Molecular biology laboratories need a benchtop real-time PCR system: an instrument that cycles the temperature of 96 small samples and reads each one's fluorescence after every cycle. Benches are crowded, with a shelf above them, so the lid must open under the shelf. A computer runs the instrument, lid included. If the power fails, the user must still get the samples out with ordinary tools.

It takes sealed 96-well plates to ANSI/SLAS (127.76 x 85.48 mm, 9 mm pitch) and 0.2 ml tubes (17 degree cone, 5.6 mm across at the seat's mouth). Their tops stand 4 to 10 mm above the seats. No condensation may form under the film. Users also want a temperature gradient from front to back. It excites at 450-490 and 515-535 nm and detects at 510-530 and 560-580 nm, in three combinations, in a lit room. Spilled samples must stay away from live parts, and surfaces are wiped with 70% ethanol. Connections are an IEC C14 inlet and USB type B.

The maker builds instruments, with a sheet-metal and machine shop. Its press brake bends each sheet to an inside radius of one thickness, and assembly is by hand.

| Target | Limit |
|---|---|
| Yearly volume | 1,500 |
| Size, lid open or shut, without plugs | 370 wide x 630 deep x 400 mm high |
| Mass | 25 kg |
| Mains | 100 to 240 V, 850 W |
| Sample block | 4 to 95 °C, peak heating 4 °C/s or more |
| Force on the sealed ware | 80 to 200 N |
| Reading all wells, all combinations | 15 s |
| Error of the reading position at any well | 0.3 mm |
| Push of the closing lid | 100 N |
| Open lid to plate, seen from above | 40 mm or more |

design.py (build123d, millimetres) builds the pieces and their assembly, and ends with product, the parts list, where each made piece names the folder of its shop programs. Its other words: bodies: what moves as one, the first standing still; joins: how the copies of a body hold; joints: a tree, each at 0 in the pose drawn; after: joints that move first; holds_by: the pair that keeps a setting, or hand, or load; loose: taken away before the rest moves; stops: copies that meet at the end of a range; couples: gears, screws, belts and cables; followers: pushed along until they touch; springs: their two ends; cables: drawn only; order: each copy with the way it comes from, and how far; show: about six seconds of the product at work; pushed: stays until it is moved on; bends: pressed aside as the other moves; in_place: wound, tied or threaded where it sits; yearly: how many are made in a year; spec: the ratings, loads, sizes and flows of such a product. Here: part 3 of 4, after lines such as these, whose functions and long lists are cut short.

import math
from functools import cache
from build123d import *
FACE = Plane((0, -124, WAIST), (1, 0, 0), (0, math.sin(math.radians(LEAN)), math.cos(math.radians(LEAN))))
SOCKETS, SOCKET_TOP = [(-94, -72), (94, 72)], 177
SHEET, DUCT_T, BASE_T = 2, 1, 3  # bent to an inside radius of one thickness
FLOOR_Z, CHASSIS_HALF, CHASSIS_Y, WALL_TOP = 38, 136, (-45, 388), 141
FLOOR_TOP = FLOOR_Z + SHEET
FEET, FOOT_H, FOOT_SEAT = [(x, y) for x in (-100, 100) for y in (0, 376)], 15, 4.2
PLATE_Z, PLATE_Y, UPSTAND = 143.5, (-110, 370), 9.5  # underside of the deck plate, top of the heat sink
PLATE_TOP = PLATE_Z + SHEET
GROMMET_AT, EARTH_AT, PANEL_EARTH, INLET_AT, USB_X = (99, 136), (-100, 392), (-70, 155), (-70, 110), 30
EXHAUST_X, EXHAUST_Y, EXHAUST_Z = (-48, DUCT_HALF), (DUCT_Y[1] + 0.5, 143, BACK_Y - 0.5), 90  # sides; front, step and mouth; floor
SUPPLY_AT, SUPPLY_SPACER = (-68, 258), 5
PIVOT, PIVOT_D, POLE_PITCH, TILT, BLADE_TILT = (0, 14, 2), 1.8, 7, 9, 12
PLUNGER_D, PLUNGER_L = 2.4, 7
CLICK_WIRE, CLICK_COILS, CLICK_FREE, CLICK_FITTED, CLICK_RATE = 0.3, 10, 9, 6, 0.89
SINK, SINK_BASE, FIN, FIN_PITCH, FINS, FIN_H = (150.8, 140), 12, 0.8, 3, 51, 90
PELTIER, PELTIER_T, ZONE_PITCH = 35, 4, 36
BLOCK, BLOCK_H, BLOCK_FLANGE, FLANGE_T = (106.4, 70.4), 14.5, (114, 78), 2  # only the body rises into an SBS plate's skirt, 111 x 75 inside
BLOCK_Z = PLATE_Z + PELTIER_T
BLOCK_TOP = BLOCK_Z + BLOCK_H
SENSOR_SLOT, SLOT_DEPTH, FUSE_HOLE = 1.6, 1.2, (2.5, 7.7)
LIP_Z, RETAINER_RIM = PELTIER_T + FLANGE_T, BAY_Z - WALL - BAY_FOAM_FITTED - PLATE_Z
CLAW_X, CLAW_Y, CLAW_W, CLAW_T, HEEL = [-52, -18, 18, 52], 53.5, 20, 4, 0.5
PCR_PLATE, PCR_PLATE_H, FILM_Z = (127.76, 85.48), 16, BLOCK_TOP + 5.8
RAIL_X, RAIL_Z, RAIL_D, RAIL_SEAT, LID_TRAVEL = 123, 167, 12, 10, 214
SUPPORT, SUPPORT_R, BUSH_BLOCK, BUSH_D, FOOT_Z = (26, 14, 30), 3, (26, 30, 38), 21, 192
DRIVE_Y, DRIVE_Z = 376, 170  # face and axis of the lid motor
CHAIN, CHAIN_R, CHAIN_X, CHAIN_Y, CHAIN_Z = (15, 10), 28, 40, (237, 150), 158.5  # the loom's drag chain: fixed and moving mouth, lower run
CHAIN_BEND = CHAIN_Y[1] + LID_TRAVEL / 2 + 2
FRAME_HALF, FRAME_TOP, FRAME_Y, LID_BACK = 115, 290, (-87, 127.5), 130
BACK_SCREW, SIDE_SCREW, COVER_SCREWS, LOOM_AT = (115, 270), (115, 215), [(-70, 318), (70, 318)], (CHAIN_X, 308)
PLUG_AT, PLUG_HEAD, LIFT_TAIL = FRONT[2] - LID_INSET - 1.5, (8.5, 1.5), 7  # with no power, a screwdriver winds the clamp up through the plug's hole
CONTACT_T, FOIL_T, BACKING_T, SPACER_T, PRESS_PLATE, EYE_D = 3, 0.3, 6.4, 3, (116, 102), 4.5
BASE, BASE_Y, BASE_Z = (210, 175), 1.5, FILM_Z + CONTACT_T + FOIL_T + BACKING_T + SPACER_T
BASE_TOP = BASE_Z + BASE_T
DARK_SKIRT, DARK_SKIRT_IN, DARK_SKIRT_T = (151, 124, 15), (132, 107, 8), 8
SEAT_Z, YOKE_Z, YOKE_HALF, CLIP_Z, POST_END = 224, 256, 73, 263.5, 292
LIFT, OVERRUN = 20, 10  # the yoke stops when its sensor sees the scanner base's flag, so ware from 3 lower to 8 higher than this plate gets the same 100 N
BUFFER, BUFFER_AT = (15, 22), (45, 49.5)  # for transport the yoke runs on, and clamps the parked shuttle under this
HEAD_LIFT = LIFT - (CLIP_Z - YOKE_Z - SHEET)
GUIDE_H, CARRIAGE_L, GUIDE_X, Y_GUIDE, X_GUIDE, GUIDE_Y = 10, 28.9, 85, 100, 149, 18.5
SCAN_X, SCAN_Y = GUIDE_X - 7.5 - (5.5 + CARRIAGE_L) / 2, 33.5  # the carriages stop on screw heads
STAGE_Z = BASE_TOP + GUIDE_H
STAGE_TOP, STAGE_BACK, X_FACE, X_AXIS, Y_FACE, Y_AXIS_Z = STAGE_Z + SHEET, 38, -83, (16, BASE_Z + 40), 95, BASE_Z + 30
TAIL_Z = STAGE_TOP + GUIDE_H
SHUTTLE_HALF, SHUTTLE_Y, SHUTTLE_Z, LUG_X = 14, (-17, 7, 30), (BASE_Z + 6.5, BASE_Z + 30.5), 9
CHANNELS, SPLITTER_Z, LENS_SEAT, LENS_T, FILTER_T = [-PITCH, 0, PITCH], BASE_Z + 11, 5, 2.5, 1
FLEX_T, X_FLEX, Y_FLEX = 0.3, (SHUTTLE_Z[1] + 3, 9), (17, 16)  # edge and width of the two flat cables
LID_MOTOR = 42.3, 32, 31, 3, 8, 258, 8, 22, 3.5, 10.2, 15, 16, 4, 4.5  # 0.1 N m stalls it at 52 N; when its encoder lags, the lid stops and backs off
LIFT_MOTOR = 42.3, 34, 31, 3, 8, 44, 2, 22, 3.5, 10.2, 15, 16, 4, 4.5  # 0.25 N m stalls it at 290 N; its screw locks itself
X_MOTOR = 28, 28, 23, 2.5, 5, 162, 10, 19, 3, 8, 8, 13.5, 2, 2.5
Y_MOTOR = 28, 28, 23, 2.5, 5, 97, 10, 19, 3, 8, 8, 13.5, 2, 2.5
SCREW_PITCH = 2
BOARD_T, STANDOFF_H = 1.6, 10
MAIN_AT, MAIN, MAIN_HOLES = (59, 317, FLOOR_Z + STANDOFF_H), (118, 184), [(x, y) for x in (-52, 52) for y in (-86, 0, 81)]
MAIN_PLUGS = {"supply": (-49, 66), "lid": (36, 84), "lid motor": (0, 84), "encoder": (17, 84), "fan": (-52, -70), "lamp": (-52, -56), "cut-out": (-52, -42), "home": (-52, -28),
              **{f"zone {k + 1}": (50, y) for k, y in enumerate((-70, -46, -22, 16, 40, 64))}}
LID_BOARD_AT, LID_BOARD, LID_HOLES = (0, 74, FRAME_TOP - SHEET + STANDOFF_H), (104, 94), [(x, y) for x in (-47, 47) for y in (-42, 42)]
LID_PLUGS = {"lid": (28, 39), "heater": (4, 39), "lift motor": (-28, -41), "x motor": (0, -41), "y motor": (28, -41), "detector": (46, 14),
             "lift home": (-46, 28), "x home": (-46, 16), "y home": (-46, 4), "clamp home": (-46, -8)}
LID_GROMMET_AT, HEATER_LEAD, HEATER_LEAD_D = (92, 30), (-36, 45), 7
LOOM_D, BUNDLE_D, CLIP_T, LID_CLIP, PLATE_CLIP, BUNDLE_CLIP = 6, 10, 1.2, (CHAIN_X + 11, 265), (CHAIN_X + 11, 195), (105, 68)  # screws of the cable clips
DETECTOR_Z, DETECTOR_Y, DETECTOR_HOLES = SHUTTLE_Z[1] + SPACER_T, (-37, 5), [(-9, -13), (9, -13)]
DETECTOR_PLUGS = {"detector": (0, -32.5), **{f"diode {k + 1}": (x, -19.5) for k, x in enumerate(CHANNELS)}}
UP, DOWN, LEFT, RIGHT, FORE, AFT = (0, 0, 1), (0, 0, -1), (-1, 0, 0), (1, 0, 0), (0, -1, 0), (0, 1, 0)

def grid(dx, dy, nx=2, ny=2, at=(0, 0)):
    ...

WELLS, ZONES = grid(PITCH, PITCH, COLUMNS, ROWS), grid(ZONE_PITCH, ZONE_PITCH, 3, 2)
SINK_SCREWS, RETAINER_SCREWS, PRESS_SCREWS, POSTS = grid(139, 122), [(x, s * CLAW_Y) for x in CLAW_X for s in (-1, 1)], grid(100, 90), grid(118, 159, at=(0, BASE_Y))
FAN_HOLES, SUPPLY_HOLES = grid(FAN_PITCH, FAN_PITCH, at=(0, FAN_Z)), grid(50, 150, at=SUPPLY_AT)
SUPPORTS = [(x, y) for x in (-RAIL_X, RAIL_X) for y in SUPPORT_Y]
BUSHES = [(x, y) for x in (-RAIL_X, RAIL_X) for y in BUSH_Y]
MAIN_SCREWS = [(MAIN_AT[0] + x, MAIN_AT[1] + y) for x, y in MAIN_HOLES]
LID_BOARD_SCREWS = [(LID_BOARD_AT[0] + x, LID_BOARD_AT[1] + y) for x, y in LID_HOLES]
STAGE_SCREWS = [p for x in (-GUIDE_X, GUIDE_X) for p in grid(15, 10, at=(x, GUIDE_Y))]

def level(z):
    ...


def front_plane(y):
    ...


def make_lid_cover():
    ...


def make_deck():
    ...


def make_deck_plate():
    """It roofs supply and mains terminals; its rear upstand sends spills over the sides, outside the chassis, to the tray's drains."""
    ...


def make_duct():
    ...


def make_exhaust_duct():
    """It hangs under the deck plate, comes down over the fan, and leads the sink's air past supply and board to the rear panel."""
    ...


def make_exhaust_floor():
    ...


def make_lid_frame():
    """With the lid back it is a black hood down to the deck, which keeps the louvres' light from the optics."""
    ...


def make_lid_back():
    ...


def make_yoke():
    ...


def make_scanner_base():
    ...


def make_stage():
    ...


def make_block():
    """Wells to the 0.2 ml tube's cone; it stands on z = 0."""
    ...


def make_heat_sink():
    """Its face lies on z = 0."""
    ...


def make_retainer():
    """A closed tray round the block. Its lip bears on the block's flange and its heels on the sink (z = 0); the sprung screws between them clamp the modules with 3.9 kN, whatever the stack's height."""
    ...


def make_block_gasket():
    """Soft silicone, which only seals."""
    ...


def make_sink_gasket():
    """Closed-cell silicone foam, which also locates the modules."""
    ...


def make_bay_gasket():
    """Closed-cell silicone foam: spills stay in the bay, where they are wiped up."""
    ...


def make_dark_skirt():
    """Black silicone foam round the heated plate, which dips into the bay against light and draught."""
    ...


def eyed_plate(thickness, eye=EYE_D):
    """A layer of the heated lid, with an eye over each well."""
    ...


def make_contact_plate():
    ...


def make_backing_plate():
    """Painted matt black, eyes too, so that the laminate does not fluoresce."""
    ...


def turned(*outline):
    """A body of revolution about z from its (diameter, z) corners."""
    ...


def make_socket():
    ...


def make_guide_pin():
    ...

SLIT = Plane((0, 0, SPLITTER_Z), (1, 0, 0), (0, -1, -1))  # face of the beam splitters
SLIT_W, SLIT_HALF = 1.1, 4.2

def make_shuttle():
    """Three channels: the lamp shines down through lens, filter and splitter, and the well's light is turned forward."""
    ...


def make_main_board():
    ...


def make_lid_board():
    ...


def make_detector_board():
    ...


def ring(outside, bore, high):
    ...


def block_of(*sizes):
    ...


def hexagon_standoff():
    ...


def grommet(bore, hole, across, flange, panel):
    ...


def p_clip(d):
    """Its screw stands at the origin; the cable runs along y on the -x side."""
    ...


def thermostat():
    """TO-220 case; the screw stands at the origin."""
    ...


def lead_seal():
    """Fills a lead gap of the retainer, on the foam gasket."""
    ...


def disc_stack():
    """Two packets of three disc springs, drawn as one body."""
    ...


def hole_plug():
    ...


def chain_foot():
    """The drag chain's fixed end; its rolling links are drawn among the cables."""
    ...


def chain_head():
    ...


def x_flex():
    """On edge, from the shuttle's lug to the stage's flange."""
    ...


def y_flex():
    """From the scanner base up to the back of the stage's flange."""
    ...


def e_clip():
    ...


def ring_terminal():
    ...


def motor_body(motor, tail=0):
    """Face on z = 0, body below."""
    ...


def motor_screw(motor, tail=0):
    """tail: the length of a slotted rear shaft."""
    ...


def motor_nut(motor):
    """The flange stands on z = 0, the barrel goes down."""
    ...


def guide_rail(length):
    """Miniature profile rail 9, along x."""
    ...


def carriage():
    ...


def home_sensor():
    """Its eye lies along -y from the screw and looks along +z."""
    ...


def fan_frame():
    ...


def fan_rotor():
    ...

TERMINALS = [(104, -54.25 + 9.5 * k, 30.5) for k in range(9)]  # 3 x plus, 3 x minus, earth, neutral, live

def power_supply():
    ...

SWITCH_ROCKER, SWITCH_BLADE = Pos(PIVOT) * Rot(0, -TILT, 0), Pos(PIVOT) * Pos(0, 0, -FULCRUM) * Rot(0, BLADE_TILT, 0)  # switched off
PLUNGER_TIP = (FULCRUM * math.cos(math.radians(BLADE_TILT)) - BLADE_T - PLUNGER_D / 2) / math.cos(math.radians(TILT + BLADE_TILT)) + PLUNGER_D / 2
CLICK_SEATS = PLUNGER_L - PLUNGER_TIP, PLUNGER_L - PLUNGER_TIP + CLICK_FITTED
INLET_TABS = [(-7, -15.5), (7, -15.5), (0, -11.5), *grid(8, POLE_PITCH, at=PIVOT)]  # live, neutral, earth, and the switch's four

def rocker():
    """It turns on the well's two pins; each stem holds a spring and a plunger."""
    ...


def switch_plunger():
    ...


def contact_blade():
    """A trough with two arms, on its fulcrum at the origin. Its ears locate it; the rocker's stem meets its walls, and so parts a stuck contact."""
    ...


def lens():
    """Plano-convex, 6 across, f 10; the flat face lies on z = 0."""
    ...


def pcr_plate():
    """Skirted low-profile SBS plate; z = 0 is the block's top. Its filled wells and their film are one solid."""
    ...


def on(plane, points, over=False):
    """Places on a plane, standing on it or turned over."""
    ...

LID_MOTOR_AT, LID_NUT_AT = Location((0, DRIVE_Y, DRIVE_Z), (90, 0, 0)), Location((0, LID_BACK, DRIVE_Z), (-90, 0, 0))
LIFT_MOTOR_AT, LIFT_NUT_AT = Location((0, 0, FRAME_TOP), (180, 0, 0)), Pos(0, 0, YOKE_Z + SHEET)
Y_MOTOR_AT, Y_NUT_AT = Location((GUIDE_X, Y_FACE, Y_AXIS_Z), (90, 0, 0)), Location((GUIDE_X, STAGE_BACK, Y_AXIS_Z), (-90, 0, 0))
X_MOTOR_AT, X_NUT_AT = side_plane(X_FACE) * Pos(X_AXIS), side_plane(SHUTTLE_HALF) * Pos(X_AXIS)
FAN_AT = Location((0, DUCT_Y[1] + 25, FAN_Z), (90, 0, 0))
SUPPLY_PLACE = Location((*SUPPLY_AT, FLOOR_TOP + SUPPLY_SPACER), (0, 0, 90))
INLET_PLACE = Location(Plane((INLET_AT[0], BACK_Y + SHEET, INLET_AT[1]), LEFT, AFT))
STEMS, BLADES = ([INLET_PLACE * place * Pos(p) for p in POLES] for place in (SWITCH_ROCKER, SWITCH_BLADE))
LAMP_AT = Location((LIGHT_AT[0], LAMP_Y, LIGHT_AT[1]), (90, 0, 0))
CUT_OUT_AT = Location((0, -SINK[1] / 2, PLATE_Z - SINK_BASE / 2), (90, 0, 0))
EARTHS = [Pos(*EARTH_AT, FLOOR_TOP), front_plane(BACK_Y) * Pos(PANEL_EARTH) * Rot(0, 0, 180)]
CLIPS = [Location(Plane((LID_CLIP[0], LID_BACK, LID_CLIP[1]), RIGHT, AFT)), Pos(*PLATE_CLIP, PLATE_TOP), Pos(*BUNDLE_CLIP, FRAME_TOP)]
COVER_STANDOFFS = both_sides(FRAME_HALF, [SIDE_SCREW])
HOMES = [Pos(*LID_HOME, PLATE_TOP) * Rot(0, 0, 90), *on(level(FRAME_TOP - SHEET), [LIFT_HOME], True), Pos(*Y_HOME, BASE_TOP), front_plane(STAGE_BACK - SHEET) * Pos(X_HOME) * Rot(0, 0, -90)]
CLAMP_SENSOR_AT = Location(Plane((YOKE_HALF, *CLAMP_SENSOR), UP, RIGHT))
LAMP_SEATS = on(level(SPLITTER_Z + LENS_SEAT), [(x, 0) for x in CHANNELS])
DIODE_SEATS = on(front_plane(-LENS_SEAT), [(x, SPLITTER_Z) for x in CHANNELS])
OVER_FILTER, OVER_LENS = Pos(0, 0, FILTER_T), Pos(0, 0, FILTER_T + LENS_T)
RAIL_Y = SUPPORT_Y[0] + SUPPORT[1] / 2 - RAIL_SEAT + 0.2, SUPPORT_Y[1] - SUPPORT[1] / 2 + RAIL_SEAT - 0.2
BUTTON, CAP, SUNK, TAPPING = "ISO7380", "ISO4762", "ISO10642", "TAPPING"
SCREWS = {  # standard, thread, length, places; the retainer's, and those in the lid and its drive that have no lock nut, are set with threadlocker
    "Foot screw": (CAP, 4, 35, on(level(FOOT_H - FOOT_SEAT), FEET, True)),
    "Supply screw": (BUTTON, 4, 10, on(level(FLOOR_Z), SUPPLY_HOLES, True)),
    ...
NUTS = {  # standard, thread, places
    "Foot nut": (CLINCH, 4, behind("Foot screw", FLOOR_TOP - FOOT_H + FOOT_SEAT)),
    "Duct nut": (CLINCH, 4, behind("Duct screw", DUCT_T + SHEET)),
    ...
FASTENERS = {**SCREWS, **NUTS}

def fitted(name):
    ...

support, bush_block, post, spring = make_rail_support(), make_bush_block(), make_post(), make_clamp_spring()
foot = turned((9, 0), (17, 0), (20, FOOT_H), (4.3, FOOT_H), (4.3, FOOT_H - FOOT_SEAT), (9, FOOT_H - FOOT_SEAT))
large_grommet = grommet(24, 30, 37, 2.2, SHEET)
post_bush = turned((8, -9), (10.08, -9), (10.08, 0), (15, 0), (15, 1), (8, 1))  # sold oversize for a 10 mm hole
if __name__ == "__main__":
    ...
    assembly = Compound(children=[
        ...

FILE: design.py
        INLET_PLACE * SWITCH_ROCKER * rocker(),  # Mains rocker-1
        *[p * Pos(0, 0, CLICK_SEATS[0]) * ring(PLUNGER_D, PLUNGER_D - 2 * CLICK_WIRE, CLICK_FITTED) for p in STEMS],  # Rocker spring
        *[p * Pos(0, 0, -PLUNGER_TIP) * switch_plunger() for p in STEMS],  # Rocker plunger
        *[p * contact_blade() for p in BLADES],  # Contact blade
        *[Pos(p) * foot for p in FEET],  # Foot
        *[p * ring(8, 4.2, SUPPLY_SPACER) for p in on(level(FLOOR_TOP), SUPPLY_HOLES)],  # Supply spacer
        SUPPLY_PLACE * power_supply(),  # Power supply-1
        *[p * Pos(0, 0, -SHEET) * ring(4, 0, 12) for p in EARTHS],  # Earth stud
        *[p * ring(8, 4.3, 0.5) for p in EARTHS],  # Earth lock washer
        *[p * Pos(0, 0, 0.5) * ring_terminal() for p in EARTHS],  # Earth lug
        *[p * p_clip(LOOM_D) for p in CLIPS[:2]],  # Loom clip
        CLIPS[2] * p_clip(BUNDLE_D),  # Bundle clip-1
        Pos(MAIN_AT) * make_main_board(),  # Main board-1
        *[p * ring(4.2, 3, STANDOFF_H) for p in on(level(FLOOR_Z), MAIN_SCREWS)],  # Main standoff
        make_duct(),  # Duct-1
        make_exhaust_duct(),  # Exhaust duct-1
        make_exhaust_floor(),  # Exhaust floor-1
        FAN_AT * fan_frame(),  # Fan frame-1
        FAN_AT * fan_rotor(),  # Fan rotor-1
        make_deck_plate(),  # Deck plate-1
        make_deck(),  # Deck-1
        Pos(*GROMMET_AT, PLATE_TOP) * large_grommet,  # Grommet-1
        Pos(*LID_GROMMET_AT, FRAME_TOP) * large_grommet,  # Grommet-2
        front_plane(LID_BACK - SHEET) * Pos(LOOM_AT) * large_grommet,  # Grommet-3
        Pos(0, 0, PLATE_Z) * make_heat_sink(),  # Heat sink-1
        CUT_OUT_AT * thermostat(),  # Sink cut-out-1
        *[p * block_of(PELTIER, PELTIER, PELTIER_T) for p in on(level(PLATE_Z), ZONES)],  # Peltier module
        Pos(0, 0, BLOCK_Z) * make_block(),  # Block-1
        *[p * block_of(1.4, 4, 1) for p in on(level(BLOCK_Z + SLOT_DEPTH), ZONES, True)],  # Thermistor
        Pos(0, 0, BLOCK_Z + SLOT_DEPTH) * ring(2.2, 0, FUSE_HOLE[1] - SLOT_DEPTH),  # Block fuse-1
        Pos(0, 0, PLATE_Z) * make_sink_gasket(),  # Sink gasket-1
        Pos(0, 0, BLOCK_Z + FLANGE_T) * make_block_gasket(),  # Block gasket-1
        Pos(0, 0, PLATE_Z) * make_retainer(),  # Retainer-1
        *[Location((x, 0, PLATE_Z), (0, 0, 180 * (y < 0))) * lead_seal() for x, y in ZONES],  # Lead seal
        Pos(0, 0, PLATE_Z + RETAINER_RIM) * make_bay_gasket(),  # Bay gasket-1
        *[p * ring(10, 5.3, 1) for p in on(level(PLATE_Z + CLAW_T), RETAINER_SCREWS)],  # Retainer washer
        *[p * disc_stack() for p in on(level(PLATE_Z + CLAW_T + 1), RETAINER_SCREWS)],  # Disc spring stack
        Pos(0, 0, BLOCK_TOP) * pcr_plate(),  # PCR plate-1
        *[p * make_socket() for p in on(level(PLATE_TOP), SOCKETS)],  # Socket
        *[p * ring(9, 4.3, 0.8) for p in on(level(PLATE_Z), SOCKETS, True)],  # Socket washer
        *[Location((x, y, PLATE_TOP), (0, 0, 180 * (y > 0))) * support for x, y in SUPPORTS],  # Rail support
        *[p * ring(RAIL_D, 0, RAIL_Y[1] - RAIL_Y[0]) for p in on(front_plane(RAIL_Y[1]), grid(2 * RAIL_X, 0, 2, 1, (0, RAIL_Z)))],  # Rail
        *[Location((x, y, FOOT_Z), (0, 0, 180 * (x < 0))) * bush_block for x, y in BUSHES],  # Bush block
        *[Location((x, y + BUSH_BLOCK[1] / 2, RAIL_Z), (90, 0, 0)) * ring(BUSH_D, RAIL_D, BUSH_BLOCK[1]) for x, y in BUSHES],  # Ball bush
        LID_MOTOR_AT * motor_body(LID_MOTOR),  # Lid motor-1
        LID_MOTOR_AT * motor_screw(LID_MOTOR),  # Lid lead screw-1
        LID_NUT_AT * motor_nut(LID_MOTOR),  # Lid nut-1
        chain_foot(),  # Drag chain foot-1
        chain_head(),  # Drag chain head-1
        make_lid_frame(),  # Lid frame-1
        make_lid_back(),  # Lid back-1
        make_lid_cover(),  # Lid cover-1
        Pos(0, 0, PLUG_AT) * hole_plug(),  # Release plug-1
        *[p * hexagon_standoff() for p in COVER_STANDOFFS],  # Cover standoff
        Pos(LID_BOARD_AT) * make_lid_board(),  # Lid board-1
        *[p * ring(4.2, 3, STANDOFF_H) for p in on(level(FRAME_TOP - SHEET), LID_BOARD_SCREWS)],  # Lid standoff
        *[p * post_bush for p in on(level(FRAME_TOP), POSTS)],  # Post bush
        *[p * ring(18.4, 10.08, 0.3) for p in on(level(FRAME_TOP - SHEET), POSTS, True)],  # Bush clip
        LIFT_MOTOR_AT * motor_body(LIFT_MOTOR, LIFT_TAIL),  # Lift motor-1
        LIFT_MOTOR_AT * motor_screw(LIFT_MOTOR, LIFT_TAIL),  # Lift lead screw-1
        LIFT_NUT_AT * motor_nut(LIFT_MOTOR),  # Lift nut-1
        Pos(0, 0, YOKE_Z) * make_yoke(),  # Yoke-1
        CLAMP_SENSOR_AT * home_sensor(),  # Clamp sensor-1
        Pos(*BUFFER_AT, YOKE_Z) * turned((0, -BUFFER[1]), (BUFFER[0], -BUFFER[1]), (BUFFER[0], 0), (4, 0), (4, -5), (0, -5)),  # Transport buffer-1

        *[p * post for p in on(level(BASE_TOP), POSTS)],  # Post
        *[p * spring for p in on(level(SEAT_Z), POSTS)],  # Clamp spring
        *[p * e_clip() for p in on(level(CLIP_Z), POSTS)],  # Post clip
        make_scanner_base(),  # Scanner base-1
        Pos(*HEATER_LEAD, BASE_TOP) * grommet(8, 12, 16, 2, BASE_T),  # Heater grommet-1
        *[p * make_guide_pin() for p in on(level(BASE_Z), SOCKETS, True)],  # Guide pin
        *[p * ring(7, 3.2, 0.5) for p in on(level(BASE_TOP), SOCKETS)],  # Pin washer
        Pos(0, 0, BASE_Z - DARK_SKIRT_T) * make_dark_skirt(),  # Dark skirt-1
        Pos(0, 0, FILM_Z) * make_contact_plate(),  # Contact plate-1
        Pos(0, 0, FILM_Z + CONTACT_T) * eyed_plate(FOIL_T, EYE_D + 1),  # Lid heater-1
        Pos(0, 0, FILM_Z + CONTACT_T + FOIL_T) * make_backing_plate(),  # Backing plate-1
        *[p * ring(6, 3.2, SPACER_T) for p in on(level(BASE_Z - SPACER_T), PRESS_SCREWS)],  # Heater spacer
        *[p * ring(7, 3.2, 0.5) for p in on(level(BASE_TOP), PRESS_SCREWS)],  # Wave washer
        *[Location((x, GUIDE_Y, BASE_TOP), (0, 0, 90)) * guide_rail(Y_GUIDE) for x in (-GUIDE_X, GUIDE_X)],  # Y guide
        *[Location((x, GUIDE_Y, BASE_TOP), (0, 0, 90)) * carriage() for x in (-GUIDE_X, GUIDE_X)],  # Y carriage
        Y_MOTOR_AT * motor_body(Y_MOTOR),  # Y motor-1
        Y_MOTOR_AT * motor_screw(Y_MOTOR),  # Y lead screw-1
        Y_NUT_AT * motor_nut(Y_MOTOR),  # Y nut-1
        make_stage(),  # Stage-1
        *[p * ring(6, 3, 0.5) for p in on(level(STAGE_TOP), STAGE_SCREWS)],  # Stage washer
        Pos(0, GUIDE_Y, STAGE_TOP) * guide_rail(X_GUIDE),  # X guide-1
        Pos(0, GUIDE_Y, STAGE_TOP) * carriage(),  # X carriage-1
        X_MOTOR_AT * motor_body(X_MOTOR),  # X motor-1
        X_MOTOR_AT * motor_screw(X_MOTOR),  # X lead screw-1
        X_NUT_AT * motor_nut(X_MOTOR),  # X nut-1
        x_flex(),  # X flex-1
        y_flex(),  # Y flex-1
        make_shuttle(),  # Shuttle-1
        *[p * block_of(8.5, 2 * SLIT_HALF, 1.05) for p in on(SLIT, [(x, 0) for x in CHANNELS], True)],  # Beam splitter
        *[p * OVER_FILTER * lens() for p in LAMP_SEATS + DIODE_SEATS],  # Lens
        *[p * ring(6, 0, FILTER_T) for p in LAMP_SEATS],  # Excitation filter
        *[p * ring(6, 0, FILTER_T) for p in DIODE_SEATS],  # Emission filter
        *[p * OVER_LENS * Pos(0, 0, 4) * ring(6, 0, 4.5) for p in DIODE_SEATS],
        *[p * ring(6, 3.2, SPACER_T) for p in on(level(SHUTTLE_Z[1]), DETECTOR_HOLES)],  # Detector spacer
        Pos(0, 0, DETECTOR_Z) * make_detector_board(),  # Detector board-1
        *[p * home_sensor() for p in HOMES],  # Home sensor
        *fitted("Foot screw"),  # Foot screw
        *fitted("Supply screw"),  # Supply screw
        *fitted("Clip screw"),  # Clip screw
        *fitted("Cut-out screw"),  # Cut-out screw
        *fitted("Cheek nose screw"),  # Cheek nose screw
        *fitted("Cover side screw"),  # Cover side screw
        *fitted("Duct screw"),  # Duct screw
        *fitted("Fan screw"),  # Fan screw
        *fitted("Main board screw"),  # Main board screw
        *fitted("Panel screw"),  # Panel screw
        *fitted("Cheek screw"),  # Cheek screw
        *fitted("Shell screw"),  # Shell screw
        *fitted("Shelf screw"),  # Shelf screw
        *fitted("Exhaust screw"),  # Exhaust screw
        *fitted("Seam screw"),  # Seam screw
        *fitted("Chain screw"),  # Chain screw
        *fitted("Buffer screw"),  # Buffer screw
        *fitted("Rear screw"),  # Rear screw
        *fitted("Deck plate screw"),  # Deck plate screw
        *fitted("Sink screw"),  # Sink screw
        *fitted("Retainer screw"),  # Retainer screw
        *fitted("Deck screw"),  # Deck screw
        *fitted("Socket screw"),  # Socket screw
        *fitted("Support screw"),  # Support screw
        *fitted("Lid motor screw"),  # Lid motor screw
        *fitted("Lid nut screw"),  # Lid nut screw
        *fitted("Lid foot screw"),  # Lid foot screw
        *fitted("Lid back screw"),  # Lid back screw
        *fitted("Cover screw"),  # Cover screw
        *fitted("Lid board screw"),  # Lid board screw
        *fitted("Lift motor screw"),  # Lift motor screw
        *fitted("Lift nut screw"),  # Lift nut screw
        *fitted("Post screw"),  # Post screw
        *fitted("Pin screw"),  # Pin screw
        *fitted("Heater screw"),  # Heater screw
        *fitted("Y guide screw"),  # Y guide screw
        *fitted("Y stop screw"),  # Y stop screw
        *fitted("Y motor screw"),  # Y motor screw
        *fitted("Y nut screw"),  # Y nut screw
        *fitted("Stage screw"),  # Stage screw
        *fitted("X guide screw"),  # X guide screw
        *fitted("X motor screw"),  # X motor screw
        *fitted("X nut screw"),  # X nut screw
        *fitted("Shuttle screw"),  # Shuttle screw
        *fitted("Detector screw"),  # Detector screw
        *fitted("Sensor screw"),  # Sensor screw
        *fitted("Foot nut"),  # Foot nut
        *fitted("Duct nut"),  # Duct nut
        *fitted("Cheek nut"),  # Cheek nut
        *fitted("Rear nut"),  # Rear nut
        *fitted("Deck plate nut"),  # Deck plate nut
        *fitted("Lid back nut"),  # Lid back nut
        *fitted("Cover nut"),  # Cover nut
        *fitted("Clip nut"),  # Clip nut
        *fitted("Sensor nut"),  # Sensor nut
        *fitted("X guide nut"),  # X guide nut
        *fitted("Shelf nut"),  # Shelf nut
        *fitted("Exhaust nut"),  # Exhaust nut
        *fitted("Seam nut"),  # Seam nut
        *fitted("Chain nut"),  # Chain nut
        *fitted("Heater nut"),  # Heater nut
        *fitted("Fan nut"),  # Fan nut
        *fitted("Lid lock nut"),  # Lid lock nut
        *fitted("Lift lock nut"),  # Lift lock nut
        *fitted("Y flange nut"),  # Y flange nut
        *fitted("Earth nut"),  # Earth nut
    ])


# ---------------------------------------------------------------- product
def copies(*names):
    return [f"{name}-{k + 1}" for name in names for k in range(len(FASTENERS[name][-1]) if name in FASTENERS else COUNTS.get(name, 1))]


def made(name, material, finish):
    return {name: {"folder": name.lower().replace(" ", "_"), "material": material, "finish": finish}}


def unit(bought, material, finish, grams, **more):
    return {"bought": bought, "material": material, "finish": finish, "grams": grams, **more}


def thread(male, d, pitch, x, y, start, end):
    return {"male": male, "d": d, "pitch": pitch, "from": [x, y, start], "to": [x, y, end]}


def stepper(name, motor, torque, grams, extra=""):
    side, length, pitch, m, d, reach, lead, _, t, _, nut_length = motor[:11]
    bought = f"lead screw stepper motor {side:.0f} x {length}, 24 V drive, {torque} N m, Tr{d} x {lead}, cut to {reach} long{extra}"
    return {f"{name} motor": unit(bought, "steel", "black paint", grams[0], threads=[thread(False, m, 0.5 if m == 3 else 0.45, x, y, 0, -motor[13]) for x, y in grid(pitch, pitch)]),
            f"{name} lead screw": unit(bought, "stainless steel 304", "steel", grams[1], threads=[thread(True, d, SCREW_PITCH, 0, 0, 3, reach)]),
            f"{name} nut": unit(bought, "brass", "brass", grams[2], threads=[thread(False, d, SCREW_PITCH, 0, 0, t - nut_length, t)])}


def guide(name, length):
    bought = f"profile rail and carriage miniature 9, standard, {length} long, 1.86 kN"
    return {f"{name} guide": unit(bought, "bearing steel", "ground steel", round(0.38 * length)),
            f"{name} carriage": unit(bought, "bearing steel", "ground steel", 16, threads=[thread(False, 3, 0.5, x, y, GUIDE_H, GUIDE_H - 3) for x, y in grid(10, 15)])}


def pairs(many, one, how):
    return [[a, b, how] for a, b in zip(copies(many), copies(one) * 12)]


def put(names, way=UP, travel=40):
    """One step; a name without a number stands for all its copies."""
    return {"put": [c for n in names.split(", ") for c in ([n] if n[-1].isdigit() or n[0] == "@" else copies(n))], "from": list(way), "travel": travel}


def drive(name, *only):
    """The steps that put in a set of screws or nuts, each along its axis."""
    ways = {}
    for copy, place in zip(copies(name), FASTENERS[name][-1]):
        if not only or int(copy.split("-")[-1]) in only:
            ways.setdefault(tuple(round(v, 4) for v in place.z_axis.direction), []).append(copy)
    return [put(", ".join(names), way, SCREWS[name][2] + 3 if name in SCREWS else 11) for way, names in ways.items()]


def group(name, first, *steps):
    return {"group": name, "steps": [{"put": put(first)["put"]}, *steps]}


def cable(d, colour, *stations):
    return {"d": d, "finish": f"{colour} plastic", "through": [[body, [round(v, 2) for v in point], list(way)] for body, point, way in stations]}


def point(place, *local):
    return tuple((place * Pos(*local)).position)


def main_plug(name, way=DOWN, dx=0):
    return "frame", point(Pos(MAIN_AT), MAIN_PLUGS[name][0], MAIN_PLUGS[name][1] + dx, BOARD_T + 1), way


def lid_plug(name, way=DOWN):
    return "lid", point(Pos(LID_BOARD_AT), *LID_PLUGS[name], BOARD_T + 1), way


def tab(k, way):
    return "frame", point(INLET_PLACE, *INLET_TABS[k], -31), way


def terminal(k, way):
    return "frame", point(SUPPLY_PLACE, *TERMINALS[k]), way


def below_deck(k):
    """Over the grommet's rim, down through it, and aft beside the exhaust duct."""
    x, y = GROMMET_AT[0] + 7 * math.cos(k), GROMMET_AT[1] + 7 * math.sin(k)
    return [("frame", (x - 14, y, PLATE_TOP + 8), RIGHT), ("frame", (x, y, PLATE_Z), DOWN), ("frame", (x, 210, 75 + 7 * math.sin(k)), AFT)]


def in_clip(k, d, dx=0, dz=0):
    return point(CLIPS[k], dx - d / 2 - 8, 0, dz + d / 2 + CLIP_T)


def through_lid(k, plug):
    """Up through the lid frame's grommet, through the clip and over to the lid board."""
    c, s = math.cos(k), math.sin(k)
    return [("lid", (LID_GROMMET_AT[0] + 7 * c, LID_GROMMET_AT[1] + 7 * s, FRAME_TOP), UP), ("lid", (LID_GROMMET_AT[0] + 3 * c, BUNDLE_CLIP[1] - 18, FRAME_TOP + 8), AFT),
            ("lid", in_clip(2, BUNDLE_D, 3 * c, 3 * s), AFT), ("lid", (72, 96 + 3 * c, 322 + 3 * s), LEFT), lid_plug(plug)]


def earth_lug(k):
    return "frame", point(EARTHS[k], 18, 0, 2.95), (LEFT, RIGHT)[k]


def zone_run(k, x, y, dx, plug=None):
    """From a zone out between the retainer's claws, over the deck plate and down to the main board."""
    s, z, end = math.copysign(1, y), PLATE_TOP + 2, SINK[1] / 2
    round_bay = [("frame", (68, -80 - k, z), RIGHT), ("frame", (80 + k, -55, z), AFT), ("frame", (80 + k, 100, z), AFT)] if s < 0 else []
    return [("frame", (x + dx, s * (end - 20), LEAD_Z), (0, s, 0)), ("frame", (x + dx, s * end, z), (0, s, 0)), *round_bay, *below_deck(k), main_plug(plug or f"zone {k + 1}", dx=2 * dx)]


def from_y_flex(k, plug):
    """The scanner's leads go on from the flat cable's fixed end."""
    x = sum(Y_FLEX) + 3 * k
    return [("head", (sum(Y_FLEX) - 1, STAGE_BACK + 2 * k - 4, BASE_TOP + FLEX_T), RIGHT), ("head", (x, 62, BASE_TOP + 2), AFT), ("head", (x, 100, 210), UP), ("head", (95, 100 + 3 * k, 255), UP), *through_lid(k, plug)]


def on_y_flex(dx, way):
    return "stage", (Y_FLEX[0] + dx, STAGE_BACK + FLEX_T, X_AXIS[1]), way


WHITE, BEIGE, PLASTIC, STEEL, ALUMINIUM = "#f0eeec plastic", "#ddd5c8 plastic", "PC-ABS V0", "galvanised steel DX51D", "aluminium 6061-T6"
INLET = ("IEC appliance inlet with switch and fuse, C14, 10 A, snap-in, 2 mm; "
         f"in each pole a compression spring, wire {CLICK_WIRE}, outer {PLUNGER_D}, free length {CLICK_FREE}, {CLICK_COILS} active coils, {CLICK_RATE} N/mm")
FAN = "axial fan 92 x 92 x 25, 24 V 5 W, 87 m3/h"
COUNTS = {**dict.fromkeys(["Foot", "Supply spacer", "Bush clip", "Rail support", "Bush block", "Ball bush", "Lid standoff", "Post bush", "Post", "Clamp spring", "Post clip", "Heater spacer", "Home sensor", "Wave washer"], 4),
          **dict.fromkeys(["Main standoff", "Peltier module", "Thermistor", "Lead seal", "Lens"], 6), **dict.fromkeys(["Stage washer", "Retainer washer", "Disc spring stack"], 8),
          **dict.fromkeys(["Grommet", "Beam splitter", "Excitation filter", "Emission filter", "Photodiode"], 3),
          **dict.fromkeys(["Socket", "Rail", "Guide pin", "Y guide", "Y carriage", "Detector spacer", "Earth stud", "Earth lock washer", "Earth lug", "Loom clip", "Cover standoff", "Socket washer", "Pin washer",
                           "Rocker spring", "Rocker plunger", "Contact blade"], 2)}
LEAD_Z = PLATE_Z + 2.1
IN_CHAIN = [("lid", (CHAIN_X, CHAIN_Y[1], CHAIN_Z + 2 * CHAIN_R), AFT), ("frame", (CHAIN_X, CHAIN_BEND, CHAIN_Z), FORE)]
OPEN, TILTED = {"lift": LIFT, "lid": LID_TRAVEL}, tuple(round(v, 4) for v in -FACE.y_dir)
DRIVES = [("Lid", "frame", "lid", LID_MOTOR, LID_MOTOR_AT, AFT, (0, LID_TRAVEL)), ("Lift", "lid", "lift", LIFT_MOTOR, LIFT_MOTOR_AT, UP, (-OVERRUN, LIFT)),
          ("Y", "head", "scan y", Y_MOTOR, Y_MOTOR_AT, AFT, (-SCAN_Y, SCAN_Y)), ("X", "stage", "scan x", X_MOTOR, X_MOTOR_AT, RIGHT, (-SCAN_X, SCAN_X))]


def turns(**mm):
    """Motor angles for the travels in mm."""
    return {f"{name.lower()} motor": 360 * mm[name.lower()] / motor[6] for name, _, _, motor, *_ in DRIVES if name.lower() in mm}


product = {
    "name": "96-well real-time PCR system",
    "yearly": 1500,
    "pieces": {
        **{k: v for n in ("Right shell", "Left shell", "Top shell") for k, v in made(n, PLASTIC, WHITE).items()},
        **{k: v for n in ("Lid cover", "Left cheek", "Right cheek", "Light bezel", "Front panel") for k, v in made(n, PLASTIC, BEIGE).items()},
        **made("Tray", PLASTIC, "#4a4a4c plastic"), **made("Deck", PLASTIC, "#1e1f20 plastic"), **made("Light window", "PC", "#9fe8c0 plastic"),
        **{k: v for n in ("Chassis", "Deck plate", "Duct", "Exhaust duct", "Exhaust floor", "Yoke", "Scanner base", "Stage") for k, v in made(n, STEEL, "zinc steel").items()},
        **made("Lid frame", STEEL, "black paint"), **made("Lid back", STEEL, "black paint"),
        **made("Rear panel", "aluminium 5052-H32", "aluminium"), **made("Heat sink", "aluminium 6063-T6", "aluminium"), **made("Block", ALUMINIUM, "nickel"),
        **made("Retainer", "PPS-GF40", "black plastic"), **made("Block gasket", "silicone", "black rubber"),
        **{k: v for n in ("Sink gasket", "Bay gasket", "Dark skirt") for k, v in made(n, "foam", "black rubber").items()},
        **made("Contact plate", ALUMINIUM, "black anodised aluminium"), **made("Backing plate", "phenolic laminate", "black paint"),
        **made("Rail support", ALUMINIUM, "black anodised aluminium"), **made("Bush block", ALUMINIUM, "aluminium"), **made("Shuttle", ALUMINIUM, "black anodised aluminium"),
        **made("Socket", "brass C360", "brass"), **made("Guide pin", "stainless steel 303", "stainless steel"), **made("Post", "stainless steel 303", "stainless steel"),
        **made("Clamp spring", "spring steel", "steel"),
        **{k: v for n in ("Main board", "Lid board", "Detector board") for k, v in made(n, "FR4", "green plastic").items()},
        **{name: {"bought": f"{kind} {'M' * (kind != TAPPING)}{d}x{length}"} for name, (kind, d, length, _) in SCREWS.items()},
        **{name: {"bought": f"{kind} M{d}"} for name, (kind, d, _) in NUTS.items()},
        "Earth stud": {"bought": "STUD M4x12"}, "Wave washer": {"bought": "DIN137 M3"}, "Post clip": {"bought": "DIN6799 6"},
        "Retainer washer": {"bought": "ISO7089 M5"}, "Socket washer": {"bought": "ISO7089 M4"}, "Pin washer": {"bought": "ISO7089 M3"},
        "Disc spring stack": unit("six disc springs DIN 2093 A, 10 x 5.2 x 0.5, nested in threes, 975 N", "spring steel", "blackened steel", 1.3),
        "Release plug": unit("hole plug 6 mm, flat head 8.5, panel 0.8 to 2.5", "PA6", BEIGE, 0.21, flexible=True),
        "Transport buffer": unit("rubber stop buffer 15 x 22, one tapped hole M4", "rubber", "black rubber", 6, threads=[thread(False, 4, 0.7, 0, 0, 0, -5)]),
        **dict.fromkeys(["Drag chain foot", "Drag chain head"], unit("plastic drag chain 15 x 10, bend radius 28, 220 long, with end brackets", "PA6", "black plastic", 11)),
        "X flex": unit("high-flex flat cable, 8 ways at 1 mm, with adhesive end pads", "polyimide", "#c8861e plastic", 0.5, flexible=True),
        "Y flex": unit("high-flex flat cable, 15 ways at 1 mm, with adhesive end pads", "polyimide", "#c8861e plastic", 1, flexible=True),
        **dict.fromkeys(["Main standoff", "Lid standoff"], {"bought": f"STANDOFF M3x{STANDOFF_H}"}),
        **dict.fromkeys(["Heater spacer", "Detector spacer"], unit("aluminium round spacer M3 x 3, plain, outside 6", "aluminium", "aluminium", 0.2)),
        "Supply spacer": unit("aluminium round spacer M4 x 5, plain, outside 8", "aluminium", "aluminium", 0.5),
        "Cover standoff": unit("male-female hexagon standoff M4 x 30 + 8, 7 across flats, brass", "brass", "brass", 10.8, threads=[thread(True, 4, 0.7, 0, 0, -1, -8), thread(False, 4, 0.7, 0, 0, 30, 22)]),
        "Stage washer": unit("shim ring 3 x 6 x 0.5, steel, DIN 988", "steel", "steel", 0.1),
        "Bush clip": unit("push-on retaining washer for a 10 mm shaft, 18.4 x 0.3", "spring steel", "blackened steel", 0.4, flexible=True),
        "Loom clip": unit("nylon P-clip 6 mm, 10 wide, M4, black", "PA6", "black plastic", 0.65, flexible=True),
        "Bundle clip": unit("nylon P-clip 10 mm, 10 wide, M4, black", "PA6", "black plastic", 0.9, flexible=True),
        "Lead seal": unit("black potting epoxy, flexible grade", "epoxy", "black plastic", 0.2),
        "Earth lock washer": unit("toothed lock washer M4, 8 x 0.5", "spring steel", "zinc steel", 0.1),
        "Status lamp": {"bought": "LED 5", "finish": "green plastic"},
        "Foot": unit("screw-on rubber bumper foot 20 x 15 with steel washer, M4", "rubber", "black rubber", 4.8),
        "Grommet": unit("rubber grommet for a 30 mm hole, 30 x 24, 2 mm panel", "rubber", "black rubber", 4, flexible=True),
        "Heater grommet": unit("rubber grommet for a 12 mm hole, 12 x 8, 3 mm panel", "rubber", "black rubber", 1, flexible=True),
        "Earth lug": unit("insulated earth ring lug M4, 2.5 mm2", "copper", "tin", 1),
        "Mains inlet": unit(INLET, "PA6", "black plastic", 26), "Mains rocker": unit(INLET, "PC", "black plastic", 1.5),
        "Rocker spring": unit(INLET, "spring steel", "steel", 0.04), "Rocker plunger": unit(INLET, "PA6", "white plastic", 0.03), "Contact blade": unit(INLET, "brass", "silver", 0.43),
        "Power supply": unit("enclosed power supply 24 V 600 W, 25 A, 100 to 240 V with PFC, 225 x 124 x 41", "aluminium", "aluminium", 980, threads=[thread(False, 4, 0.7, x, y, 0, 4) for x, y in grid(150, 50)]),
        "Fan frame": unit(FAN, "PBT-GF30", "black plastic", 50), "Fan rotor": unit(FAN, "PBT-GF30", "dark grey plastic", 34),
        "Peltier module": unit("Peltier module 35 x 35 x 4, 24 V 3.3 A, for thermal cycling, greased", "alumina", "white ceramic", 20),
        "Thermistor": unit("NTC thermistor 10 k, 0.1 C, 1.4 x 4 x 1", "glass", "black plastic", 0.05),
        "Sink cut-out": unit("thermal cut-out in a TO-220 case, 90 C, opens when hot, 1 A", "copper", "black plastic", 2),
        "Block fuse": unit("one-shot thermal fuse 125 C 1 A, 2.2 x 6.5", "alumina", "white ceramic", 0.1),
        "Lid heater": unit("polyimide foil heater 24 V 80 W with thermistor and 130 C thermal fuse", "polyimide", "#c8861e plastic", 6),
        **dict.fromkeys(["Home sensor", "Clamp sensor"], unit("reflective optical sensor 3.3 to 5 V, range 7 mm on bright metal, screw mount", "PC", "black plastic", 1)),
        "Rail": unit(f"hardened and ground shaft 12 h6 x {RAIL_Y[1] - RAIL_Y[0]:.1f}", "hardened shaft steel", "chrome", 372),
        "Ball bush": unit("linear ball bush 12 x 21 x 30, standard, 410 N", "bearing steel", "ground steel", 32),
        "Post bush": unit("flanged plain bush 8 x 10 x 10, flange 15, plastic", "acetal (POM)", "grey plastic", 0.6),
        **stepper("Lid", LID_MOTOR, 0.1, (150, 90, 14), ", with encoder"), **stepper("Lift", LIFT_MOTOR, 0.25, (215, 25, 14), ", slotted rear shaft"),
        **stepper("X", X_MOTOR, 0.05, (90, 27, 7)), **stepper("Y", Y_MOTOR, 0.05, (90, 17, 7)),
        **guide("X", X_GUIDE), **guide("Y", Y_GUIDE),
        "Lens": unit("plano-convex lens 6, f 10", "glass", "clear", 0.15),
        "Beam splitter": unit("dichroic beam splitter 8.5 x 8.4 x 1.05, cut-off to suit its channel", "glass", "clear", 0.2),
        "Excitation filter": unit("band-pass filter 6 x 1, 450-490 or 515-535 nm", "glass", "clear", 0.1),
        "Emission filter": unit("band-pass filter 6 x 1, 510-530 or 560-580 nm", "glass", "clear", 0.1),
        "Photodiode": unit("silicon photodiode in a 6 mm can", "steel", "steel", 0.5),
        "PCR plate": unit("96-well skirted low-profile PCR plate, SBS, sealed with film", "PP", "white plastic", 20, prop=True),
    },
    "bodies": {
        "frame": ["Chassis-1"],
        "lid": copies("Lid frame", "Lid back", "Lid cover", "Lid board", "Lid standoff", "Bush block", "Ball bush", "Post bush", "Lid nut", "Lift motor", "Lid nut screw", "Lid foot screw",
                      "Lid back screw", "Cover screw", "Lid board screw", "Lift motor screw", "Bush clip", "Cover standoff", "Cover side screw", "Lid back nut", "Cover nut", "Lid lock nut", "Bundle clip", "Release plug", "Drag chain head")
        + ["Grommet-2", "Grommet-3", "Home sensor-2", "Sensor screw-2", "Sensor nut-2", "Loom clip-1", "Clip screw-1", "Clip nut-1", "Clip screw-3", "Clip nut-3",
           "Chain screw-3", "Chain screw-4", "Chain nut-3", "Chain nut-4"],
        "yoke": copies("Yoke", "Lift nut", "Lift nut screw", "Lift lock nut", "Clamp sensor", "Transport buffer", "Buffer screw") + ["Sensor screw-5"],
        "head": copies("Scanner base", "Post", "Post clip", "Clamp spring", "Guide pin", "Contact plate", "Lid heater", "Backing plate", "Heater spacer", "Heater grommet", "Y guide", "Y motor", "Post screw",
                       "Pin screw", "Heater screw", "Y guide screw", "Y stop screw", "Y motor screw", "Pin washer", "Wave washer", "Heater nut", "Dark skirt") + ["Home sensor-3", "Sensor screw-3"],
        "stage": copies("Stage", "Y carriage", "Y nut", "X guide", "X motor", "Y nut screw", "Stage screw", "X guide screw", "X motor screw", "Stage washer", "X guide nut", "Y flange nut", "X flex", "Y flex")
        + ["Home sensor-4", "Sensor screw-4", "Sensor nut-3"],
        "shuttle": copies("Shuttle", "X carriage", "X nut", "Beam splitter", "Lens", "Excitation filter", "Emission filter", "Photodiode", "Detector spacer", "Detector board", "X nut screw",
                          "Shuttle screw", "Detector screw"),
        **{f"{name.lower()} screw": [f"{name} lead screw-1"] for name, *_ in DRIVES},
        "rotor": ["Fan rotor-1"], "rocker": copies("Mains rocker", "Rocker spring"), "plate": ["PCR plate-1"],
        **{f"plunger {k}": [f"Rocker plunger-{k}"] for k in (1, 2)}, **{f"blade {k}": [f"Contact blade-{k}"] for k in (1, 2)},
    },
    "joins": [
        *[j for n in ("Main standoff", "Foot nut", "Duct nut", "Cheek nut", "Rear nut", "Deck plate nut") for j in pairs(n, "Chassis", "press")],
        *pairs("Lid standoff", "Lid frame", "press"), *pairs("Lid back nut", "Lid back", "press"), *pairs("Cover nut", "Lid back", "press"), *pairs("X guide nut", "Stage", "press"),
        *[[copy, f"{host}-1", "press"] for n, hosts in (("Clip nut", ("Lid back", "Deck plate", "Lid frame")), ("Sensor nut", ("Deck plate", "Lid frame", "Stage")),
                                                        ("Chain nut", ("Deck plate",) * 2 + ("Lid back",) * 2), ("Earth stud", ("Chassis", "Rear panel"))) for copy, host in zip(copies(n), hosts)],
        *pairs("Shelf nut", "Deck plate", "press"), *pairs("Exhaust nut", "Exhaust duct", "press"), *pairs("Seam nut", "Exhaust floor", "press"),
        ["Bay gasket-1", "Retainer-1", "glue"], ["Dark skirt-1", "Scanner base-1", "glue"], ["X flex-1", "Stage-1", "glue"], ["Y flex-1", "Stage-1", "glue"],  # self-adhesive
        *pairs("Post bush", "Lid frame", "press"), *pairs("Bush clip", "Post bush", "press"), *pairs("Ball bush", "Bush block", "glue"),  # retaining compound
        *[j for n in ("Beam splitter", "Lens", "Excitation filter", "Emission filter", "Photodiode") for j in pairs(n, "Shuttle", "glue")],  # black epoxy, which also shuts the slit
        *pairs("Thermistor", "Block", "glue"), ["Block fuse-1", "Block-1", "glue"], *pairs("Lead seal", "Retainer", "glue"),
        ["Light bezel-1", "Right cheek-1", "glue"], ["Light window-1", "Right cheek-1", "glue"], ["Status lamp-1", "Light window-1", "glue"],
        ["Top shell-1", "Right shell-1", "snap"], ["Top shell-1", "Left shell-1", "snap"], ["Mains inlet-1", "Rear panel-1", "snap"], ["Release plug-1", "Lid cover-1", "snap"],
    ],
    "joints": [
        {"name": "lid", "type": "slide", "on": "frame", "moves": "lid", "at": [RAIL_X, 0, RAIL_Z], "axis": AFT, "range": [0, LID_TRAVEL]},
        {"name": "lift", "type": "slide", "on": "lid", "moves": "yoke", "at": [0, 0, YOKE_Z], "axis": UP, "range": [-OVERRUN, LIFT]},
        {"name": "head", "type": "slide", "on": "lid", "moves": "head", "at": [*POSTS[0], FRAME_TOP], "axis": UP, "range": [0, HEAD_LIFT]},  # with no plate in, it sinks 3.5 more, onto the sockets
        {"name": "scan y", "type": "slide", "on": "head", "moves": "stage", "at": [GUIDE_X, GUIDE_Y, STAGE_Z], "axis": AFT, "range": [-SCAN_Y, SCAN_Y]},
        {"name": "scan x", "type": "slide", "on": "stage", "moves": "shuttle", "at": [0, GUIDE_Y, TAIL_Z], "axis": RIGHT, "range": [-SCAN_X, SCAN_X]},
        *[{"name": f"{name.lower()} motor", "type": "hinge", "on": body, "moves": f"{name.lower()} screw", "at": point(place, 0, 0, 0), "axis": [-v for v in way],
           "range": [360 * end / motor[6] for end in ends], **({"after": {**turns(lift=LIFT), "head": HEAD_LIFT}} if name == "Lid" else {})} for name, body, _, motor, place, way, ends in DRIVES],
        {"name": "fan", "type": "hinge", "on": "frame", "moves": "rotor", "at": point(FAN_AT, 0, 0, 0), "axis": AFT},
        {"name": "mains", "type": "hinge", "on": "frame", "moves": "rocker", "at": point(INLET_PLACE, *PIVOT), "axis": UP, "range": [0, 2 * TILT], "holds_by": ["Rocker plunger-1", "Contact blade-1"]},
        *[{"name": f"blade {k}", "type": "hinge", "on": "frame", "moves": f"blade {k}", "at": point(p, 0, 0, 0), "axis": DOWN, "range": [0, 2 * BLADE_TILT]} for k, p in enumerate(BLADES, 1)],
        *[{"name": f"plunger {k}", "type": "slide", "on": "rocker", "moves": f"plunger {k}", "at": point(p, 0, 0, CLICK_SEATS[0]), "axis": tuple(p.z_axis.direction), "range": [0, 1]} for k, p in enumerate(STEMS, 1)],
        {"name": "plate", "type": "slide", "on": "frame", "moves": "plate", "at": [0, 0, BLOCK_TOP], "axis": UP, "range": [0, 230], "loose": True, "after": {**OPEN, **turns(**OPEN)}},
    ],
    "couples": [{"follows": joint, "drive": f"{name.lower()} motor", "ratio": motor[6] / 360, "starts": motor[6] // SCREW_PITCH, "between": [f"{name} nut-1", f"{name} lead screw-1"]} for name, _, joint, motor, *_ in DRIVES],
    "followers": [{"joint": "head", "between": ["Post clip-1", "Yoke-1"], "toward": -1},  # all four clips lie flat on the yoke
                  *[{"joint": f"blade {k}", "between": [f"Contact blade-{k}", "Mains rocker-1"], "pushed": True} for k in (1, 2)],
                  *[{"joint": f"plunger {k}", "between": [f"Rocker plunger-{k}", f"Contact blade-{k}"], "toward": -1} for k in (1, 2)]],
    "stops": [
        {"joint": "lid", "at": 0, "between": ["Bush block-1", "Rail support-1"]}, {"joint": "lid", "at": LID_TRAVEL, "between": ["Bush block-2", "Rail support-2"]},
        {"joint": "lift", "at": -OVERRUN, "between": ["Yoke-1", "Post-1"]}, {"joint": "lift", "at": LIFT, "between": ["Yoke-1", "Lid frame-1"]},
        {"joint": "scan y", "at": -SCAN_Y, "between": ["Y carriage-2", "Y stop screw-1"]}, {"joint": "scan y", "at": SCAN_Y, "between": ["Y carriage-2", "Y stop screw-2"]},
        {"joint": "scan x", "at": -SCAN_X, "between": ["X carriage-1", "Stage screw-3"]}, {"joint": "scan x", "at": SCAN_X, "between": ["X carriage-1", "Stage screw-5"]},
        *[{"joint": "mains", "at": end, "between": ["Mains rocker-1", "Mains inlet-1"]} for end in (0, 2 * TILT)],
    ],
    "bends": [["X flex-1", "Shuttle-1"], ["Y flex-1", "Scanner base-1"]],
    "springs": [{"copy": copy, "from": ["head", [*p, SEAT_Z]], "to": ["yoke", [*p, YOKE_Z]]} for copy, p in zip(copies("Clamp spring"), POSTS)]
    + [{"copy": f"Rocker spring-{k}", "from": [f"plunger {k}", point(p, 0, 0, CLICK_SEATS[0])], "to": ["rocker", point(p, 0, 0, CLICK_SEATS[1])]} for k, p in enumerate(STEMS, 1)],
    "cables": [  # twin leads and cables of several cores are drawn as one strand, without their plugs
        cable(2.6, "brown", tab(0, FORE), tab(3, AFT)), cable(2.6, "blue", tab(1, FORE), tab(4, AFT)),
        cable(2.6, "brown", tab(5, FORE), terminal(8, DOWN)), cable(2.6, "blue", tab(6, FORE), terminal(7, DOWN)),
        cable(2.6, "green", tab(2, FORE), earth_lug(0)), cable(2.6, "green", terminal(6, UP), earth_lug(0)), cable(2.6, "green", tab(2, FORE), ("frame", (-100, 390, 120), UP), earth_lug(1)),
        *[cable(4, colour, terminal(k, AFT), ("frame", point(Pos(MAIN_AT), MAIN_PLUGS["supply"][0] - 4, MAIN_PLUGS["supply"][1] + dy, BOARD_T + 5), RIGHT)) for colour, k, dy in (("red", 1, -4.76), ("black", 4, 4.76))],
        *[cable(1.2, colour, ("frame", (x + dx, y + math.copysign(PELTIER / 2, y), LEAD_Z), (0, math.copysign(1, y), 0)), *zone_run(k, x, y, dx))
          for k, (x, y) in enumerate(ZONES) for colour, dx in (("red", -2), ("black", 2))],
        *[cable(1, "white", ("frame", (x, y + math.copysign(2, y), BLOCK_Z + 0.6), (0, math.copysign(1, y), 0)), ("frame", (x, math.copysign(36, y), BLOCK_Z + 0.4), (0, math.copysign(1, y), 0)),
                ("frame", (x, math.copysign(39, y), LEAD_Z), (0, math.copysign(1, y), 0)), *zone_run(k, x, y, 0)) for k, (x, y) in enumerate(ZONES)],
        *[cable(0.6, "yellow", ("frame", (1, d, BLOCK_Z + 0.6), RIGHT), ("frame", (53, d, BLOCK_Z + 0.6), RIGHT), ("frame", (55, 8, LEAD_Z + 0.7 + d), AFT), ("frame", (55, 33, LEAD_Z + 0.7 + d), AFT),
                ("frame", (50, 37, LEAD_Z + 0.7 + d), LEFT), ("frame", (40, 37, LEAD_Z + 0.7 + d), LEFT), ("frame", (37, 40, LEAD_Z + d), AFT), *zone_run(5, *ZONES[5], 1 + d, "cut-out")) for d in (-0.3, 0.3)],
        cable(3, "black", ("frame", point(FAN_AT, 44, 0, 2), RIGHT), ("frame", (EXHAUST_X[1], EXHAUST_Y[1] - 20, FLOOR_TOP + 3), RIGHT), ("frame", (85, 160, 50), AFT), ("frame", (20, 222, 70), AFT), main_plug("fan")),
        cable(2.5, "black", ("frame", point(LAMP_AT, 0, 0, -4), AFT), ("frame", (112, -30, 55), AFT), ("frame", (112, 150, 55), AFT), main_plug("lamp")),
        cable(2.5, "black", ("frame", point(CUT_OUT_AT, 13, 0, 2), RIGHT), ("frame", (85, -75, 135), RIGHT), ("frame", (118, -30, 120), AFT), ("frame", (118, 180, 75), AFT), main_plug("cut-out")),
        cable(2.5, "black", ("frame", point(HOMES[0], 0, -11.5, 3), RIGHT), *below_deck(3.5), main_plug("home")),
        *[cable(d, "black", ("frame", point(LID_MOTOR_AT, 21, -15, -at), RIGHT), ("frame", (88, DRIVE_Y + at, 140), DOWN), ("frame", (70, DRIVE_Y + at, 76), LEFT), main_plug(plug)) for d, at, plug in ((4, 15, "lid motor"), (3, 27, "encoder"))],
        cable(LOOM_D, "grey", lid_plug("lid", UP), ("lid", (LOOM_AT[0], LID_BACK, LOOM_AT[1]), AFT), ("lid", in_clip(0, LOOM_D), DOWN), *IN_CHAIN,
              ("frame", (CHAIN_X, CHAIN_Y[0], CHAIN_Z), FORE), ("frame", in_clip(1, LOOM_D), FORE), *below_deck(1.5), ("frame", (100, 370, 80), AFT), main_plug("lid")),
        cable(CHAIN[1], "black", *IN_CHAIN),  # the drag chain's links, round the loom
        cable(4, "black", ("lid", point(LIFT_MOTOR_AT, 0, -21, -28), AFT), lid_plug("lift motor")),

        cable(2.5, "black", ("lid", point(HOMES[1], 0, -11.5, 3), AFT), ("lid", (0, 100, FRAME_TOP - 5), RIGHT), ("lid", (72, 100, FRAME_TOP - 5), RIGHT),
              ("lid", (95, 65, FRAME_TOP - 14), FORE), *through_lid(0, "lift home")),  # round the end of the yoke's rim
        cable(2.5, "black", ("yoke", point(CLAMP_SENSOR_AT, 0, -11.5, 2), AFT), ("yoke", (90, 0, YOKE_Z), AFT), *through_lid(7, "clamp home")),
        cable(2.5, "black", ("head", point(HOMES[2], 3.5, -8, 3), RIGHT), ("head", (10, 85, 192), AFT), ("head", (60, 100, 238), RIGHT), *through_lid(1, "y home")),
        cable(3.5, "black", ("head", point(Y_MOTOR_AT, 0, 14, -20), UP), *through_lid(5, "y motor")),
        cable(3, "white", ("head", (*HEATER_LEAD, FILM_Z + CONTACT_T + FOIL_T), UP), ("head", (*HEATER_LEAD, BASE_Z), UP), ("head", (HEATER_LEAD[0], HEATER_LEAD[1] + 9, BASE_TOP + 6), AFT),
              ("head", (HEATER_LEAD[0], 90, BASE_TOP + 5), AFT), ("head", (60, 110, 238), RIGHT), *through_lid(6, "heater")),
        cable(3, "grey", ("shuttle", (*DETECTOR_PLUGS["detector"], DETECTOR_Z + BOARD_T + 1), UP), ("shuttle", (0, 8, X_FLEX[0] + 1), AFT), ("shuttle", (0, X_AXIS[0] + 10, X_FLEX[0] + 2), AFT)),
        cable(3, "grey", ("stage", (18, STAGE_BACK - SHEET - FLEX_T, sum(X_FLEX)), UP), on_y_flex(12, DOWN)),
        cable(2.5, "black", ("stage", point(HOMES[3], 0, -11.5, 3), LEFT), ("stage", (-71, 31, 220), UP), ("stage", (-55, 31, 232), RIGHT), ("stage", (-40, 31, 232), RIGHT),
              ("stage", (-8, 44, 228), RIGHT), on_y_flex(4, RIGHT)),
        cable(3.5, "black", ("stage", point(X_MOTOR_AT, 14, 0, -20), AFT), ("stage", (-100, 41, 231), UP), ("stage", (-80, 33, 241), RIGHT), ("stage", (-48, 33, 241), RIGHT),
              ("stage", (-10, 42, 232), RIGHT), on_y_flex(0, RIGHT)),  # both pass the rear post in front of the stage's flange
        cable(2.5, "black", *from_y_flex(2, "x home")), cable(3.5, "black", *from_y_flex(3, "x motor")), cable(3, "grey", *from_y_flex(4, "detector")),
        *[cable(1.6, "grey", ("shuttle", (x, SHUTTLE_Y[0], SPLITTER_Z), FORE), ("shuttle", (*DETECTOR_PLUGS[f"diode {k + 1}"], DETECTOR_Z), UP)) for k, x in enumerate(CHANNELS)],
    ],
    "order": [  # lead screws are wound through their nuts, and the PCR plate is the user's, put in with the lid open
        group("optics", "Shuttle", *[put(c, tuple(-SLIT.y_dir), 20) for c in copies("Beam splitter")], put("Excitation filter"), put("Lens-1, Lens-2, Lens-3"),
              put("Emission filter", FORE), put("Lens-4, Lens-5, Lens-6", FORE), put("Photodiode", FORE), put("Detector spacer"), put("Detector board"), *drive("Detector screw")),
        group("stage", "Stage", *drive("X guide nut"), *drive("Sensor nut", 3), put("X guide, X carriage"), *drive("X guide screw"), put("Home sensor-4", FORE), *drive("Sensor screw", 4), put("@optics", UP, 60), *drive("Shuttle screw"), put("X flex")),
        group("yoke", "Yoke", put("Clamp sensor", RIGHT), *drive("Sensor screw", 5), put("Transport buffer", DOWN), *drive("Buffer screw")),
